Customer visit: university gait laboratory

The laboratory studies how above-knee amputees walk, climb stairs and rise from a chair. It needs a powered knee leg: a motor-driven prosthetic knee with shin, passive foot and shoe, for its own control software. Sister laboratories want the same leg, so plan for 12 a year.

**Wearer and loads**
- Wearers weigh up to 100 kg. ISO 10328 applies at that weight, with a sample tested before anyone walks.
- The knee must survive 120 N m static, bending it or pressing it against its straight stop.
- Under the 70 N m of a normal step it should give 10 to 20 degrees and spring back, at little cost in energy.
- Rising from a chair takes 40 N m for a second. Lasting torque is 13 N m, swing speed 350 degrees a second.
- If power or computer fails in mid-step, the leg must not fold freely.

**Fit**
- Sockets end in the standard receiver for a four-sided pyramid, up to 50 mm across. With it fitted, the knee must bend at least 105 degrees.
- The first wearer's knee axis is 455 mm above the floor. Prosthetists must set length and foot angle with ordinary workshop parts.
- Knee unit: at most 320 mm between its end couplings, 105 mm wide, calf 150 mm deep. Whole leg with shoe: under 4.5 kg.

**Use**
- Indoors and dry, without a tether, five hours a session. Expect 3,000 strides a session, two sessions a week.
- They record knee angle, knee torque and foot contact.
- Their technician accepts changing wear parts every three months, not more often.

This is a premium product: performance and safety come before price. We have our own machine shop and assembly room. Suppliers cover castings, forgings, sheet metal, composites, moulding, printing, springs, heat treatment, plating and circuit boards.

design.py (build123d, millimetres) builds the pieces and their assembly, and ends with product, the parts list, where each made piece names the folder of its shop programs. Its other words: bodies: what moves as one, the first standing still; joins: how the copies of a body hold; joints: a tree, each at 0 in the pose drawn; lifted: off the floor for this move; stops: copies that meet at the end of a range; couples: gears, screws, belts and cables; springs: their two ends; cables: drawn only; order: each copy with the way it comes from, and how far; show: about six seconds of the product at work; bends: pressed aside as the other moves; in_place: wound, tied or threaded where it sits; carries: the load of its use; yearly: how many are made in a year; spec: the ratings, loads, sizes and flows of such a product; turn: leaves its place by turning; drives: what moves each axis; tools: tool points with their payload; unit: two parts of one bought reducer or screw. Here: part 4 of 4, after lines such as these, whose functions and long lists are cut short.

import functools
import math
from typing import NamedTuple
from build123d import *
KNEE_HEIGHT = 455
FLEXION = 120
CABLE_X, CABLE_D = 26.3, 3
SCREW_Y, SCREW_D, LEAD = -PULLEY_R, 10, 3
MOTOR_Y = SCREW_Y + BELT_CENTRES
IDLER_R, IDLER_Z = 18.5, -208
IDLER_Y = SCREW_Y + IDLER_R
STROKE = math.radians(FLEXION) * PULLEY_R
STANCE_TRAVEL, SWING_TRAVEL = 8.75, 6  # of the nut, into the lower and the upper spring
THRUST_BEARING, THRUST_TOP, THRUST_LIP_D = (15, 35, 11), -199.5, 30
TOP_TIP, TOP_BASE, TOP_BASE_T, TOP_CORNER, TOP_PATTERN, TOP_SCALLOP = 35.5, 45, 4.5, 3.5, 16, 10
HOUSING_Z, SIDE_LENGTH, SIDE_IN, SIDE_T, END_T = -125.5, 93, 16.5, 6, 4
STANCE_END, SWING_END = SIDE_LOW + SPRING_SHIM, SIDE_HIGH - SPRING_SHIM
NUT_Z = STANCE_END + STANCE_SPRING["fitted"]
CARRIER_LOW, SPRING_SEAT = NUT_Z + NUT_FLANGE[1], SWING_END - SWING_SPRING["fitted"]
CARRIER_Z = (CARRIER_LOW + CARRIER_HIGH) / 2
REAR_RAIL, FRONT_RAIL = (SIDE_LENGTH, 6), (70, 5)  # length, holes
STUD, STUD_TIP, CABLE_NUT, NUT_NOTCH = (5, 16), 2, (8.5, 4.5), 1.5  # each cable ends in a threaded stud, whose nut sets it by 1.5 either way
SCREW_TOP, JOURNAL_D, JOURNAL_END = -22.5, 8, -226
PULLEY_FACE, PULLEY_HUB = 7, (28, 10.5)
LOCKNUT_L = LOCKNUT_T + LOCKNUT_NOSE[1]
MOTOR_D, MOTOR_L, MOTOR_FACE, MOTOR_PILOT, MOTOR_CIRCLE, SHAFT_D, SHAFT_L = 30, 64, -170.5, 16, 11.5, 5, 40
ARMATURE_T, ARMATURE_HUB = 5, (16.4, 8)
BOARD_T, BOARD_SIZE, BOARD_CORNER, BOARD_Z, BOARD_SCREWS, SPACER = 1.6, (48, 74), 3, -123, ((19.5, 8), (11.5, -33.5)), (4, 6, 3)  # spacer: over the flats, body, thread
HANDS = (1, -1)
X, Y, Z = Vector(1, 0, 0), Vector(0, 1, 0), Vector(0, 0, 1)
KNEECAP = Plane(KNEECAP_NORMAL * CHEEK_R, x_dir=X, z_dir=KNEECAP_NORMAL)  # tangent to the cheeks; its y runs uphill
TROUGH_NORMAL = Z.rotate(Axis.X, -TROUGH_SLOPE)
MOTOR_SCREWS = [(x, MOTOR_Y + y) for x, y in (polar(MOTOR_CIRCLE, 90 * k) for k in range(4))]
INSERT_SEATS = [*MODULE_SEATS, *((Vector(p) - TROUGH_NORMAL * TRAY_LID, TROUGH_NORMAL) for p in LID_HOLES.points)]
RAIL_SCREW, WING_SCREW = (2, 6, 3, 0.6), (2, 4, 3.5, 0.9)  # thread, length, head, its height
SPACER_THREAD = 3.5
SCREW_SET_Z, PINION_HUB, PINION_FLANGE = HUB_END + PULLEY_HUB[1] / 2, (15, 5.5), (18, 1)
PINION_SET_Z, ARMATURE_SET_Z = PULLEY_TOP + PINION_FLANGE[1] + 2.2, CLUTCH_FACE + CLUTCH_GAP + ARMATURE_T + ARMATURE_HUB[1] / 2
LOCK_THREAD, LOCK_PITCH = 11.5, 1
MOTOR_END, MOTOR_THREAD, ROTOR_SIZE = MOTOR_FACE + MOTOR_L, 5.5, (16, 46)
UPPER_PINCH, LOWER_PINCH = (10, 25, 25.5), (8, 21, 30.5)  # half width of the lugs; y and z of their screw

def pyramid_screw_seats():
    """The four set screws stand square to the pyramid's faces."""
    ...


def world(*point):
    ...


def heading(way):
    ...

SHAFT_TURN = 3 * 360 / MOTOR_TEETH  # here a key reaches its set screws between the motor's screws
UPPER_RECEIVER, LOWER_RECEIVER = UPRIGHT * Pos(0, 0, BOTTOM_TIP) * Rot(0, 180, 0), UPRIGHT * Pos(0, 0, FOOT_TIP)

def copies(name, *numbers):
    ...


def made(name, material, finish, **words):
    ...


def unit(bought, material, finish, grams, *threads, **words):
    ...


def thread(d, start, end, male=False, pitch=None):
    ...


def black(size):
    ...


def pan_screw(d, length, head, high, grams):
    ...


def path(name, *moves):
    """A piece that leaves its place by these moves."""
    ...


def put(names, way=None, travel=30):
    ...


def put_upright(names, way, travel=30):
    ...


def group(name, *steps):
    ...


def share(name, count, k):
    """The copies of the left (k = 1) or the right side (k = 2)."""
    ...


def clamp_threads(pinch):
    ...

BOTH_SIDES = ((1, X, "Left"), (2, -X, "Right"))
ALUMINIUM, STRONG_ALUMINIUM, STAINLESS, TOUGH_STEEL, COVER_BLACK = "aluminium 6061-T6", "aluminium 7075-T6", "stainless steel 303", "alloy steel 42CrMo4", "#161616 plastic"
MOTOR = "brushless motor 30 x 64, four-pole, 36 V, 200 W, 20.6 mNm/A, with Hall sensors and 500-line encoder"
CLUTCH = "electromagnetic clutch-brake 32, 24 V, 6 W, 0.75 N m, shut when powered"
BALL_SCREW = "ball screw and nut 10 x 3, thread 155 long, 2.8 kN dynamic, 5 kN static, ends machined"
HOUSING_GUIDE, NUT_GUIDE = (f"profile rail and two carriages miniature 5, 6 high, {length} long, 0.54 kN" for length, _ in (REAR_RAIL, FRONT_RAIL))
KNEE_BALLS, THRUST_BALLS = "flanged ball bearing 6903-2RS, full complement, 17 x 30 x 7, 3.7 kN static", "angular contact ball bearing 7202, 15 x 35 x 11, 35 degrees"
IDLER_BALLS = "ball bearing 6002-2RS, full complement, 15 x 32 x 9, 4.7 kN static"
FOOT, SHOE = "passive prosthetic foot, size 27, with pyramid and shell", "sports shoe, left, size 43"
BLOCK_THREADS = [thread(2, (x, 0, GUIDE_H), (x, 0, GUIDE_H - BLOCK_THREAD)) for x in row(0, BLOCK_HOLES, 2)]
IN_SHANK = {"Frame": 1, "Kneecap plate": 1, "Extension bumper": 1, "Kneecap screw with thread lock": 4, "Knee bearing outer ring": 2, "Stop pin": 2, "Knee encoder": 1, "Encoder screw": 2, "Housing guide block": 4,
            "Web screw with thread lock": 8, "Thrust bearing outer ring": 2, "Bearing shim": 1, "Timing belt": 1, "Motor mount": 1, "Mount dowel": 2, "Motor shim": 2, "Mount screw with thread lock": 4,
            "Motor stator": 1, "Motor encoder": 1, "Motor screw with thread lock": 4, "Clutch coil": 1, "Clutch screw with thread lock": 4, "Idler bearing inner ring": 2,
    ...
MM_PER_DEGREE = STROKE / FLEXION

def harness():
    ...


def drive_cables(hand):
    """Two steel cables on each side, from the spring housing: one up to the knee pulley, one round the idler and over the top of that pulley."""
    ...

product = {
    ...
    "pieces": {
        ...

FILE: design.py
        **made("Cable nut", STAINLESS, "stainless steel", threads=[thread(STUD[0], (0, 0, 0), (0, 0, CABLE_NUT[1]))]),
        **made("Motor mount", ALUMINIUM, "aluminium"),
        **made("Motor shim", "stainless steel 304", "stainless steel"),
        **made("Thrust collar", "stainless steel 420", "ground steel"),
        **made("Bearing sleeve", STAINLESS, "stainless steel"),
        **made("Bearing locknut", STAINLESS, "stainless steel", threads=[thread(JOURNAL_D, (0, 0, 0), (0, 0, LOCKNUT_L), pitch=LOCK_PITCH)]),
        **made("Idler", STRONG_ALUMINIUM, "aluminium"),
        **made("Idler axle", STAINLESS, "stainless steel"),
        **made("Pylon tube", ALUMINIUM, "aluminium"),
        **made("Interface board", "FR4", "green"),
        **{name: piece for cover in ("Front cover", "Left side cover", "Right side cover", "Left knee cap", "Right knee cap", "Left lower cover", "Right lower cover", "Electronics tray", "Tray lid")
           for name, piece in made(cover, "PA12", COVER_BLACK).items()},
        "Knee bearing outer ring": unit(KNEE_BALLS, "bearing steel", "bright steel", 14),
        "Knee bearing inner ring": unit(KNEE_BALLS, "bearing steel", "bright steel", 6),
        "Thrust bearing outer ring": unit(THRUST_BALLS, "bearing steel", "bright steel", 31),
        "Thrust bearing inner ring": unit(THRUST_BALLS, "bearing steel", "bright steel", 14),
        "Bearing shim": unit("shim ring DIN 988, 25 x 35 x 0.5", "steel", "bright steel", 1.8),
        "Idler bearing outer ring": unit(IDLER_BALLS, "bearing steel", "bright steel", 23),
        "Idler bearing inner ring": unit(IDLER_BALLS, "bearing steel", "bright steel", 9),
        "Mount dowel": unit("hardened dowel pin 3 m6 x 10, steel, ISO 8734", "hardened steel", "ground steel", 0.55),
        "Travel pin": unit("hardened dowel pin 3 m6 x 8, steel, ISO 8734", "hardened steel", "ground steel", 0.4),
        "Cable end ball": unit("ball fitting 7, swaged on the 3 mm steel cable", "stainless steel", "stainless steel", 1.3),
        "Cable stud": unit("threaded stud M5 x 16 with square neck, swaged on the 3 mm steel cable", "stainless steel", "stainless steel", 2.6, thread(STUD[0], (0, 0, 0), (0, 0, STUD[1] / 2), True)),
        "Housing rail": unit(HOUSING_GUIDE, "bearing steel", "ground steel", 12),
        "Housing guide block": unit(HOUSING_GUIDE, "bearing steel", "ground steel", 4, *BLOCK_THREADS),
        "Nut rail": unit(NUT_GUIDE, "bearing steel", "ground steel", 9),
        "Nut guide block": unit(NUT_GUIDE, "bearing steel", "ground steel", 4, *BLOCK_THREADS),
        "Stance spring": unit("die spring 31.8 x 38.1 free, 385 N/mm", "spring steel", "#c9a227 paint", 95),
        "Swing spring": unit("die spring 25.4 x 25.4 free, 338 N/mm", "spring steel", "#c9a227 paint", 40),
        "Stance spring shim": unit("precision shim washer 16 x 32 x 0.8, picked from 0.1 to 1.6", "steel", "bright steel", 3.8),
        "Swing spring shim": unit("precision shim washer 13 x 25 x 0.8, picked from 0.1 to 1.6", "steel", "bright steel", 2.2),
        "Ball screw": unit(BALL_SCREW, "bearing steel", "bright steel", 105, thread(JOURNAL_D, (0, 0, JOURNAL_END), (0, 0, JOURNAL_END + LOCK_THREAD), True, LOCK_PITCH)),
        "Ball nut": unit(BALL_SCREW, "bearing steel", "grey steel", 62),
        "Screw pulley": unit("timing pulley GT2, 60 teeth, 6 mm belt, bore 8, no flanges", "aluminium 6061", "aluminium", 35, thread(4, (0, -JOURNAL_D / 2, SCREW_SET_Z), (0, -PULLEY_HUB[0] / 2, SCREW_SET_Z))),
        "Motor pulley": unit("timing pulley GT2, 22 teeth, 6 mm belt, bore 5", "aluminium 6061", "aluminium", 6, thread(3, (0, SHAFT_D / 2, PINION_SET_Z), (0, PINION_HUB[0] / 2, PINION_SET_Z))),
        "Timing belt": unit("timing belt round-tooth 2 mm, 6 wide, endless, 184 long, 92 teeth", "rubber", "black rubber", 1.5, flexible=True),
        "Motor stator": unit(MOTOR, "steel", "black steel", 235, *(thread(2.5, (*p, MOTOR_FACE), (*p, MOTOR_FACE + MOTOR_THREAD)) for p in MOTOR_SCREWS)),
        "Motor rotor": unit(MOTOR, "steel", "bright steel", 65),
        "Motor encoder": unit(MOTOR, "plastic", "black plastic", 20),
        "Clutch coil": unit(CLUTCH, "steel", "zinc steel", 68),
        "Clutch armature": unit(CLUTCH, "steel", "bright steel", 32, thread(3, (0, SHAFT_D / 2, ARMATURE_SET_Z), (0, ARMATURE_HUB[0] / 2, ARMATURE_SET_Z))),
        "Knee encoder": unit("absolute magnetic kit encoder, 10 bit, analogue output, 5 V", "plastic", "black plastic", 6),
        "Encoder magnet": {"bought": "MAGNET 12x2"},  # magnetised across its diameter
        "Load sensor": unit("force-sensing resistor 14, thin film, high-resistance type, 5 megohms unloaded", "PET", "#d8c9a0 plastic", 0.2, flexible=True),
        "Sensor potting": unit("silicone potting compound", "silicone", "light grey rubber", 0.6),
        "Flexure stop": unit("feeler gauge strip 0.95 x 6 x 26, hardened", "spring steel", "bright steel", 1.2),
        "Battery pack": unit("lithium polymer battery 3S, 11.1 V, 1.2 Ah, 25 C, 75 x 34 x 17, with XT30 plug, balance lead and thermistor", "lithium polymer", "#2b4fa0 plastic", 85),
        "Battery manager": unit("battery protection and balancing board 6S, 25 A, 24 x 50, with soft-start switch, thermistor inputs, own charge port, unswitched standby output and serial link, coated", "FR4", "#17452a plastic", 12),
        "Battery pad": unit("self-adhesive foam pad 30 x 70 x 3", "foam", "dark grey foam", 0.6),
        "Battery strap": unit("hook-and-loop strap 10 x 150", "fabric", "black fabric", 0.8, flexible=True),
        "Brake resistor": unit("thick-film power resistor TO-247, 3.3 ohm, 140 W, insulated back", "ceramic", "black plastic", 6),
        "Backup cell": unit("lithium coin cell CR1632, 3 V, 130 mAh, with solder tabs", "stainless steel", "stainless steel", 1.8),
        "Motor drive": unit("four-quadrant servo drive module, 11 to 50 V, 8 A, 20 A peak, 400 W, with enable input, conformally coated", "FR4", "#2a2a2c plastic", 20),
        "Computer": unit("single-board computer 65 x 30, 5 V, 1.5 W, with wireless link and USB, conformally coated", "FR4", "#17452a plastic", 10),
        "Main switch": unit("rectangular rocker switch 15 x 10.5, cut-out 13.5 x 8.5, 1-pole, 3 A", "pa66", "black plastic", 2),
        "Charge socket": {"bought": "JACK 5.5x2.1"},
        "Socket nut": {"bought": "ISO4035 M8x1"},
        "Charge fuse": unit("axial fuse 2 A 125 V, 2.8 x 7, sleeved", "ceramic", "green plastic", 0.3),
        "Upper tube clamp": unit("prosthetic tube clamp adapter 30, pyramid receiver, titanium", "titanium", "#a9a9ad steel", 80, *clamp_threads(UPPER_PINCH)),
        "Lower tube clamp": unit("prosthetic tube clamp adapter 30, pyramid receiver, stainless", "stainless steel", "polished steel", 95, *clamp_threads(LOWER_PINCH)),
        "Foot pyramid": unit(FOOT, "titanium", "polished steel", 90),
        "Foot spring": unit(FOOT, "carbon fibre", "black plastic", 70),
        "Foot shell": unit(FOOT, "foam", "#2a2622 rubber", 260),
        "Shoe upper": unit(SHOE, "fabric", "#ece6df fabric", 110),
        "Shoe lining": unit(SHOE, "foam", "black fabric", 8),
        "Shoe piping": unit(SHOE, "fabric", "black fabric", 2),
        "Shoe lace": unit(SHOE, "fabric", "#f0e8e6 fabric", 4),
        "Shoe midsole": unit(SHOE, "foam", "#f2eee8 rubber", 110),
        "Shoe outsole": unit(SHOE, "rubber", "#9a5f35 rubber", 120),
        "Insert": {"bought": "INSERT M2x3"},
        "Board spacer": unit("male-female hexagon standoff M2 x 6 + 3, 4 across flats, brass", "brass", "brass", 0.69,
                             thread(2, (0, 0, -0.6), (0, 0, -SPACER[2]), True), thread(2, (0, 0, SPACER[1]), (0, 0, SPACER[1] - SPACER_THREAD))),
        **dict.fromkeys(("Board screw", "Module screw", "Web screw with thread lock"), black("ISO4762 M2x4")),
        **dict.fromkeys(("Housing rail screw", "Nut rail screw"), pan_screw(*RAIL_SCREW, 0.15)),
        "Carrier screw with thread lock": pan_screw(*WING_SCREW, 0.14),
        "Encoder screw": black("ISO4762 M2x6"),
        "Kneecap screw with thread lock": black("ISO4762 M2x8"),
        "Motor screw with thread lock": black("ISO4762 M2.5x8"),
        "Mount screw with thread lock": black("ISO4762 M3x16"),
        "Bottom pyramid screw with thread lock": black("ISO4762 M4x14"),
        "Pinch screw": black("ISO4762 M5x16"),
        "Axle screw with thread lock": black("ISO4762 M6x16"),
        "Lid screw": black("ISO10642 M2x4"),
        **dict.fromkeys(("Clamp screw with thread lock", "Nut screw with thread lock"), black("ISO10642 M2.5x12")),
        "End plate screw with thread lock": black("ISO10642 M3x10"),
        "Top pyramid screw with thread lock": black("ISO10642 M4x12"),
        **dict.fromkeys(("Tray screw", "Front cover screw", "Side cover screw", "Lower cover screw"), black("ISO7380 M2.5x6")),
        "Clutch screw with thread lock": black("ISO7380 M3x6"),
        "Resistor screw with thread lock": black("ISO7380 M3x8"),
        "Idler screw with thread lock": black("ISO10642 M6x20"),
        "Shaft set screw with thread lock": black("ISO4026 M3x5"),
        "Pulley set screw with thread lock": black("ISO4026 M4x10"),
        "Alignment set screw with thread lock": black("ISO4026 M8x10"),
    },
    "bodies": {
        "thigh": ["Knee rotor-1", "Top pyramid-1", "Encoder magnet-1", *copies("Knee axle", 2), *copies("Knee bearing inner ring", 2), *copies("Axle screw with thread lock", 2),
                  *copies("Top pyramid screw with thread lock", 4), *copies("Cable end ball", 4)],
        "shank": [copy for name, count in IN_SHANK.items() for copy in copies(name, count)],
        "housing": [*copies("Housing side", 2), *copies("Housing end plate", 2), *copies("End plate screw with thread lock", 8), *copies("Travel pin", 2), *copies("Housing rail", 2), *copies("Nut rail", 2),
                    *copies("Housing rail screw", 12), *copies("Nut rail screw", 10), *copies("Cable clamp", 2), *copies("Cable stud", 4), *copies("Cable nut", 4),
                    *copies("Clamp screw with thread lock", 8), "Stance spring-1", "Swing spring-1", "Stance spring shim-1", "Swing spring shim-1", "Stance spring guide-1", "Swing spring guide-1"],
        "nut": ["Nut carrier-1", "Ball nut-1", *copies("Nut guide block", 4), *copies("Carrier screw with thread lock", 8), *copies("Nut screw with thread lock", 4)],
        "screw": ["Ball screw-1", "Thrust collar-1", "Screw pulley-1", "Pulley set screw with thread lock-1", "Bearing sleeve-1", "Bearing locknut-1", *copies("Thrust bearing inner ring", 2)],
        "motor": ["Motor rotor-1", "Motor pulley-1", "Clutch armature-1", *copies("Shaft set screw with thread lock", 2)],
        **{f"{side.lower()} idler": [f"Idler-{k}", f"Idler bearing outer ring-{k}"] for k, _, side in BOTH_SIDES},
    },

    "joins": [
        *([f"{a}-{k}", f"{b}-{k}", "press"] for k in (1, 2) for a, b in (("Knee bearing inner ring", "Knee axle"), ("Idler bearing outer ring", "Idler"), ("Idler bearing inner ring", "Idler axle"),
                                                                         ("Travel pin", "Housing side"))),
        *([f"{a}-{k}", b, "press"] for k in (1, 2) for a, b in (("Knee bearing outer ring", "Frame-1"), ("Mount dowel", "Frame-1"), ("Thrust bearing inner ring", "Bearing sleeve-1"))),
        *([pin, "Frame-1", "glue"] for pin in copies("Stop pin", 2)),
        ["Extension bumper-1", "Kneecap plate-1", "glue"],
        *([f"{spring} spring {piece}-1", f"Housing end plate-{k}", "glue"] for k, spring in ((1, "Stance"), (2, "Swing")) for piece in ("guide", "shim")),
        *([insert, "Electronics tray-1", "press"] for insert in copies("Insert", len(INSERT_SEATS))),  # knurled, and set with heat
        *([f"{side} knee cap-1", f"{side} side cover-1", "glue"] for _, _, side in BOTH_SIDES),
        ["Encoder magnet-1", "Knee axle-1", "glue"],
        ["Sensor potting-1", "Bottom pyramid-1", "glue"],
        ["Flexure stop-1", "Bottom pyramid-1", "glue"],
        ["Battery pad-1", "Tray lid-1", "glue"],
        ["Battery strap-1", "Electronics tray-1", "tie"],
        ["Battery strap-1", "Battery pack-2", "tie"],
        ["Main switch-1", "Electronics tray-1", "snap"],
        ["Charge fuse-1", "Charge socket-1", "solder"],
        ["Brake resistor-1", "Interface board-1", "solder"],
        *([cell, "Interface board-1", "solder"] for cell in copies("Backup cell", 2)),
        ["Upper tube clamp-1", "Pylon tube-1", "clamp"],
        ["Lower tube clamp-1", "Pylon tube-1", "clamp"],
    ],
    "joints": [
        {"name": "knee", "type": "hinge", "on": "thigh", "moves": "shank", "at": world(0, 0, 0), "axis": [1, 0, 0], "range": [0, FLEXION], "lifted": True},
        {"name": "housing", "type": "slide", "on": "shank", "moves": "housing", "at": world(0, SCREW_Y, HOUSING_Z), "axis": heading(Z), "range": [0, STROKE]},
        {"name": "spring", "type": "slide", "on": "housing", "moves": "nut", "at": world(0, SCREW_Y, CARRIER_Z), "axis": heading(Z), "range": [-STANCE_TRAVEL, SWING_TRAVEL]},
        {"name": "screw", "type": "hinge", "on": "shank", "moves": "screw", "at": world(0, SCREW_Y, THRUST_TOP), "axis": heading(Z)},
        {"name": "motor", "type": "hinge", "on": "shank", "moves": "motor", "at": world(0, MOTOR_Y, MOTOR_FACE), "axis": heading(Z)},
        *({"name": f"{side.lower()} idler", "type": "hinge", "on": "shank", "moves": f"{side.lower()} idler", "at": world(way.X * CABLE_X, IDLER_Y, IDLER_Z), "axis": [-1, 0, 0]} for _, way, side in BOTH_SIDES),
    ],
    "stops": [
        *({"joint": "knee", "at": at, "between": ["Knee rotor-1", "Stop pin-1"]} for at in (0, FLEXION)),
        *({"joint": "spring", "at": at, "between": ["Nut carrier-1", "Travel pin-1"]} for at in (-STANCE_TRAVEL, SWING_TRAVEL)),
    ],
    "bends": [["Extension bumper-1", "Knee rotor-1"]],
    "couples": [
        {"follows": "housing", "drive": "knee", "ratio": MM_PER_DEGREE, "cable": True},
        {"follows": "screw", "drive": "housing", "ratio": -360 / LEAD, "between": ["Ball screw-1", "Ball nut-1"], "unit": True},
        {"follows": "motor", "drive": "screw", "between": ["Motor pulley-1", "Screw pulley-1"], "belt": "Timing belt-1"},
    ],
    "springs": [
        {"copy": "Stance spring-1", "from": ["housing", world(0, SCREW_Y, STANCE_END)], "to": ["nut", world(0, SCREW_Y, NUT_Z)]},
        {"copy": "Swing spring-1", "from": ["housing", world(0, SCREW_Y, SWING_END)], "to": ["nut", world(0, SCREW_Y, SPRING_SEAT)]},
    ],
    # The clutch takes the stance torque, about 70 N m, off the motor. It holds 107 N m at 24 V and 88 on empty packs, and only while it has power; the motor adds its own torque beyond that.
    # The shorted motor damps the knee with 32 N m s/rad: under 70 N m it yields at 2 rad/s, like a hydraulic knee in stance, and the wearer walks on with a stiff leg.
    "drives": [{"joint": "knee", "by": ["Motor stator-1", "Motor rotor-1"], "rated": 14.7, "peak": 53, "speed": 430, "brake": True}],
    # Rail 22.2 V, 5.6 A lasting and 20 A peak: two 3S packs (30 A) > battery manager (25 A), which joins them in series > 20 A fuse and TVS on the interface board > motor drive; 18 AWG, XT30 plugs.
    # The manager balances all six cells, reads both thermistors and warns the computer of a weak cell. The main switch carries only its control current; its transistors start softly and break the load.
    # Charging, to 24.6 V at 1 A: rear socket > 2 A fuse > the manager's own charge port, so a full pack never shuts off the drive.
    # Braking: above 25.2 V the board's chopper switches in the 3.3 ohm resistor, which takes 190 W and gives its heat to the frame.
    # Clutch and logic have a 2 A fuse of their own, ahead of the motor's. Standby, 50 uA: from the manager's unswitched output to the gates of the three MOSFETs that short the phases.
    # When that output dies, two coin cells on the board, 6 V in series, feed the gates through a diode. The board measures them at each start, and keeps clutch and drive off below 5 V.
    # Rail 5 V, 1 A, from the board's converter: computer (0.3 A), knee encoder, chopper and the clutch's gate driver. Rail 3.3 V, 0.25 A: ADC, buffer, load sensor, accelerometer and watchdog.
    # Motor: three 18 AWG phases from the drive, and three 20 AWG leads from the same terminals to an MR30 socket on the board; a twin lead from the watchdog enables the drive.
    # Hall sensors and motor encoder: a flat cable each to the drive; drive and manager: a serial lead each to the computer.
    # Clutch, 0.25 A: twin lead from the board's MOSFET and diode. Knee encoder and load sensor: a lead each to the board's ADC; board: flat SPI, I2C and 5 V cable to the computer.
    # The four two-pole plugs differ, so that none can be swapped: clutch JST PH, standby JST EH, drive enable JST ZH, load sensor Molex PicoBlade.
    # The clutch shuts at the end of each swing. The accelerometer marks heel strike, the two encoders give the spring's torque in stance, and the load sensor reads the forefoot.
    # The main switch is the stop: it cuts drive and clutch, and leaves the knee damped. No wire crosses the knee: all electrics ride in the shank.
    # Steel cables: compacted, galvanised 7 x 37 rope that breaks at 7.8 kN, and at 5.5 kN in the rotor's hook. Each is set to 300 N by its own nut, and carries 1.4 kN at a step
    # and 2.4 kN at 120 N m; either of a pair holds that torque alone. They are wear parts: inspected each month, and changed with the belt after 100,000 strides.
    "cables": [*(cable for hand in HANDS for cable in drive_cables(hand)), *harness()],
    "order": [
        put("Frame-1"),
        *(put(f"Stop pin-{k}", -way, 12) for k, way, _ in BOTH_SIDES),
        put(copies("Mount dowel", 2), Y),
        *(put(block, -Y, 50) for block in copies("Housing guide block", 4)),
        put(copies("Web screw with thread lock", 8), Y),
        path("Screw pulley-1", (Z, 2.5), (-Y, 60)),
        path("Thrust collar-1", (Z, 1), (-Y, 60)),
        {"put": ["Timing belt-1"], "in_place": "wound"},  # endless: it is laid round this pulley before the screw goes in
        *(group(f"{side.lower()} housing side", put(f"Housing side-{k}"), put(f"Travel pin-{k}", -way),
                put(f"Housing rail-{k}", Y), put(share("Housing rail screw", REAR_RAIL[1], k), Y), put(f"Nut rail-{k}", -Y), put(share("Nut rail screw", FRONT_RAIL[1], k), -Y),
                *(put(block, Z, 70) for block in share("Nut guide block", 2, k))) for k, way, side in BOTH_SIDES),
        *(group(f"{spring.lower()} end", put(f"Housing end plate-{k}"), put(f"{spring} spring guide-1", way, 35), put(f"{spring} spring shim-1", way, 35))
          for k, way, spring in ((1, Z, "Stance"), (2, -Z, "Swing"))),
        group("slide", put(["Ball screw-1", "Ball nut-1"]), put("Nut carrier-1", Z, 115), put(copies("Nut screw with thread lock", 4), -Z), put("Stance spring-1", -Z, 100), put("Swing spring-1", Z, 90),
              *(put(f"@{side.lower()} housing side", way) for _, way, side in BOTH_SIDES), put("@stance end", -Z, 90), put(copies("End plate screw with thread lock", 4), -Z),
              put("@swing end", Z, 80), put(copies("End plate screw with thread lock", 5, 8), Z), put(copies("Carrier screw with thread lock", 8), -Y)),
        put("@slide", Z, 260),
        put("Bearing sleeve-1", -Z, 35),
        *(put([f"Thrust bearing outer ring-{k}", f"Thrust bearing inner ring-{k}"], -Z) for k in (1, 2)),
        put("Bearing locknut-1", -Z),
        # The screws of all guide blocks float in their holes. They are tightened now, while the slide is run from end to end, so that the ball screw aligns the guides.
        put("Pulley set screw with thread lock-1", -Y),
        put(copies("Board spacer", 4), Y),
        group("board", put("Interface board-1"), put("Brake resistor-1", -Y), put(copies("Backup cell", 2), -Y)),
        put("@board", Y),
        put([*copies("Board screw", 4), "Resistor screw with thread lock-1"], Y),
        # Without its shims the mount leaves the belt slack. The pulley is laid in the belt, and the motor's shaft is lowered through it.
        put("Motor mount-1", Y),
        put(copies("Mount screw with thread lock", 4), Y, 60),
        path("Motor pulley-1", (-Z, 0.6), (-Y, 10), (-Z, 14), (Y, 50)),
        put(["Motor stator-1", "Motor rotor-1", "Motor encoder-1"], Z, 50),
        put(copies("Motor screw with thread lock", 4), -Z, 60),
        *(put(f"Motor shim-{k}", way) for k, way, _ in BOTH_SIDES),
        put("Clutch armature-1", -Z, 35),
        put("Clutch coil-1", -Z),
        put(copies("Clutch screw with thread lock", 4), -Z),
        put(copies("Shaft set screw with thread lock", 2), Y.rotate(Axis.Z, SHAFT_TURN)),  # with the armature on a 0.2 feeler gauge, and the pulley in line with the belt
        group("rotor", put("Knee rotor-1"), put_upright("Top pyramid-1", Z), put_upright(copies("Top pyramid screw with thread lock", 4), Z),
              *(put(share("Cable end ball", 2, k), way) for k, way, _ in BOTH_SIDES)),
        {**put("@rotor", Z, 60), "turn": {"at": world(0, 0, 0), "axis": [1, 0, 0], "angle": -20}},
        # Each axle is pressed into its bearing on the bench, with a ring anvil under the inner ring. Its pilot then slides into the rotor,
        # while a sleeve on the outer ring's flange presses the bearing into the cheek, so that no pressing force passes the balls.
        # The cables hang from the rotor. Their studs go into the clamps, and with the knee straight the four nuts are set to the same tension.
        *(step for k, way, side in BOTH_SIDES for step in (
            group(f"{side.lower()} axle", put([f"Knee bearing outer ring-{k}", f"Knee bearing inner ring-{k}"]), put(f"Knee axle-{k}", way)),
            put(f"@{side.lower()} axle", way), put(f"Axle screw with thread lock-{k}", way),
            group(f"{side.lower()} clamp", put(f"Cable clamp-{k}"), put(share("Cable nut", 2, k), way), put(f"Cable stud-{2 * k - 1}", Z), put(f"Cable stud-{2 * k}", -Z)),
            put(f"@{side.lower()} clamp", way), put(share("Clamp screw with thread lock", 4, k), way),
            group(f"{side.lower()} idler", put(f"Idler-{k}"), put([f"Idler bearing outer ring-{k}", f"Idler bearing inner ring-{k}"], -way), put(f"Idler axle-{k}", way)),
            put(f"@{side.lower()} idler", way), put(f"Idler screw with thread lock-{k}", way))),
        put("Encoder magnet-1", X),
        put("Knee encoder-1", X),
        put(copies("Encoder screw", 2), X),
        group("sensing pyramid", put("Bottom pyramid-1"), put("Load sensor-1", -Y), put("Flexure stop-1", -Y), {"put": ["Sensor potting-1"], "in_place": "poured"}),
        put("Bearing shim-1", -Z),
        put("@sensing pyramid", -Z),
        put(copies("Bottom pyramid screw with thread lock", 4), -Z),
        group("electronics", put("Electronics tray-1"), *(put(f"Insert-{k}", way, 6) for k, (_, way) in enumerate(INSERT_SEATS, 1)),
              put("Motor drive-1", X), put(share("Module screw", 4, 1), X), put("Computer-1", -X), put(share("Module screw", 4, 2), -X),
              path("Battery manager-1", (-X, 0.5), (-Z, 3), (-X, 30)), put(copies("Module screw", 9, 10), -X),
              put("Main switch-1", Y), put("Socket nut-1", -Z), put("Charge socket-1", Y), put("Charge fuse-1", -Z)),
        put("@electronics", Y, 70),
        put(copies("Tray screw", 4), Y, 90),
        # Each pack drops in with its leads on, and is plugged into the manager.
        put("Battery pack-1", TROUGH_NORMAL),
        group("lid", put("Tray lid-1"), put("Battery pad-1", -TROUGH_NORMAL)),
        path("@lid", (TROUGH_NORMAL, 3), (Y, 90)),
        put(copies("Lid screw", 4), TROUGH_NORMAL, 8),
        put("Battery pack-2", Y),
        {"put": ["Battery strap-1"], "in_place": "tied"},
        group("kneecap", put("Kneecap plate-1"), put("Extension bumper-1", KNEECAP.y_dir)),
        put("@kneecap", -Y),
        *(put(share("Kneecap screw with thread lock", 2, k), way) for k, way, _ in BOTH_SIDES),
        put("Front cover-1", -Y),
        put(copies("Front cover screw", 4), -Y),
        *(group(f"{side.lower()} cover", put(f"{side} side cover-1"), put(f"{side} knee cap-1", way)) for _, way, side in BOTH_SIDES),
        *(step for k, way, side in BOTH_SIDES for step in (put(f"@{side.lower()} cover", way, 50), put(share("Side cover screw", 3, k), way),
                                                           put(f"{side} lower cover-1", way, 50), put(share("Lower cover screw", 2, k), -Z))),
        put_upright("Upper tube clamp-1", -Z),
        *(put_upright(f"Alignment set screw with thread lock-{k}", Plane(UPPER_RECEIVER * place).z_dir) for k, place in enumerate(pyramid_screw_seats(), 1)),
        put_upright("Pylon tube-1", -Z),
        put("Pinch screw-1", X),
        put_upright("Lower tube clamp-1", -Z, 40),
        put("Pinch screw-2", -X),
        put_upright(["Foot pyramid-1", "Foot spring-1", "Foot shell-1"], -Z),
        *(put_upright(f"Alignment set screw with thread lock-{k}", Plane(place).z_dir) for k, place in enumerate(pyramid_screw_seats(), 5)),
        put_upright(["Shoe midsole-1", "Shoe outsole-1"], -Z, 50),
        {"put": ["Shoe upper-1", "Shoe lining-1", "Shoe piping-1", "Shoe lace-1"], "in_place": "tied"},  # upper and soles are one shoe, pulled on and laced
    ],
    "show": [{"move": {"knee": 20, "spring": -STANCE_TRAVEL}, "seconds": 0.7}, {"move": {"knee": 3, "spring": 0}, "seconds": 0.7}, {"move": {"knee": 68}, "seconds": 1}, {"move": {"knee": 0}, "seconds": 1},
             {"move": {"knee": FLEXION}, "seconds": 1.5}, {"move": {"knee": 0}, "seconds": 1.5}],
    "tools": [{"on": "Top pyramid-1", "at": [0, 0, KNEE_HEIGHT + TOP_TIP], "payload_kg": 100}],
    "carries": [{"on": ["Top pyramid-1"], "newtons": 1330}],  # the cyclic load of ISO 10328 for a wearer of 100 kg
    "spec": {
        "grams": 3780,
        "volts": 22.2,
        "watts": 5,  # 3.6 J a stride in walking, and the computer
        "run_hours": 5,
        "work": [{"drive": "motor", "by": "motor", "out": "knee", "travel": FLEXION, "newtons": 40000, "rated": 412}],  # rising from a chair, for a second: the motor at its 20 A peak
        "loads": [{"joint": "knee", "newton_metres": 120}],
    },
}
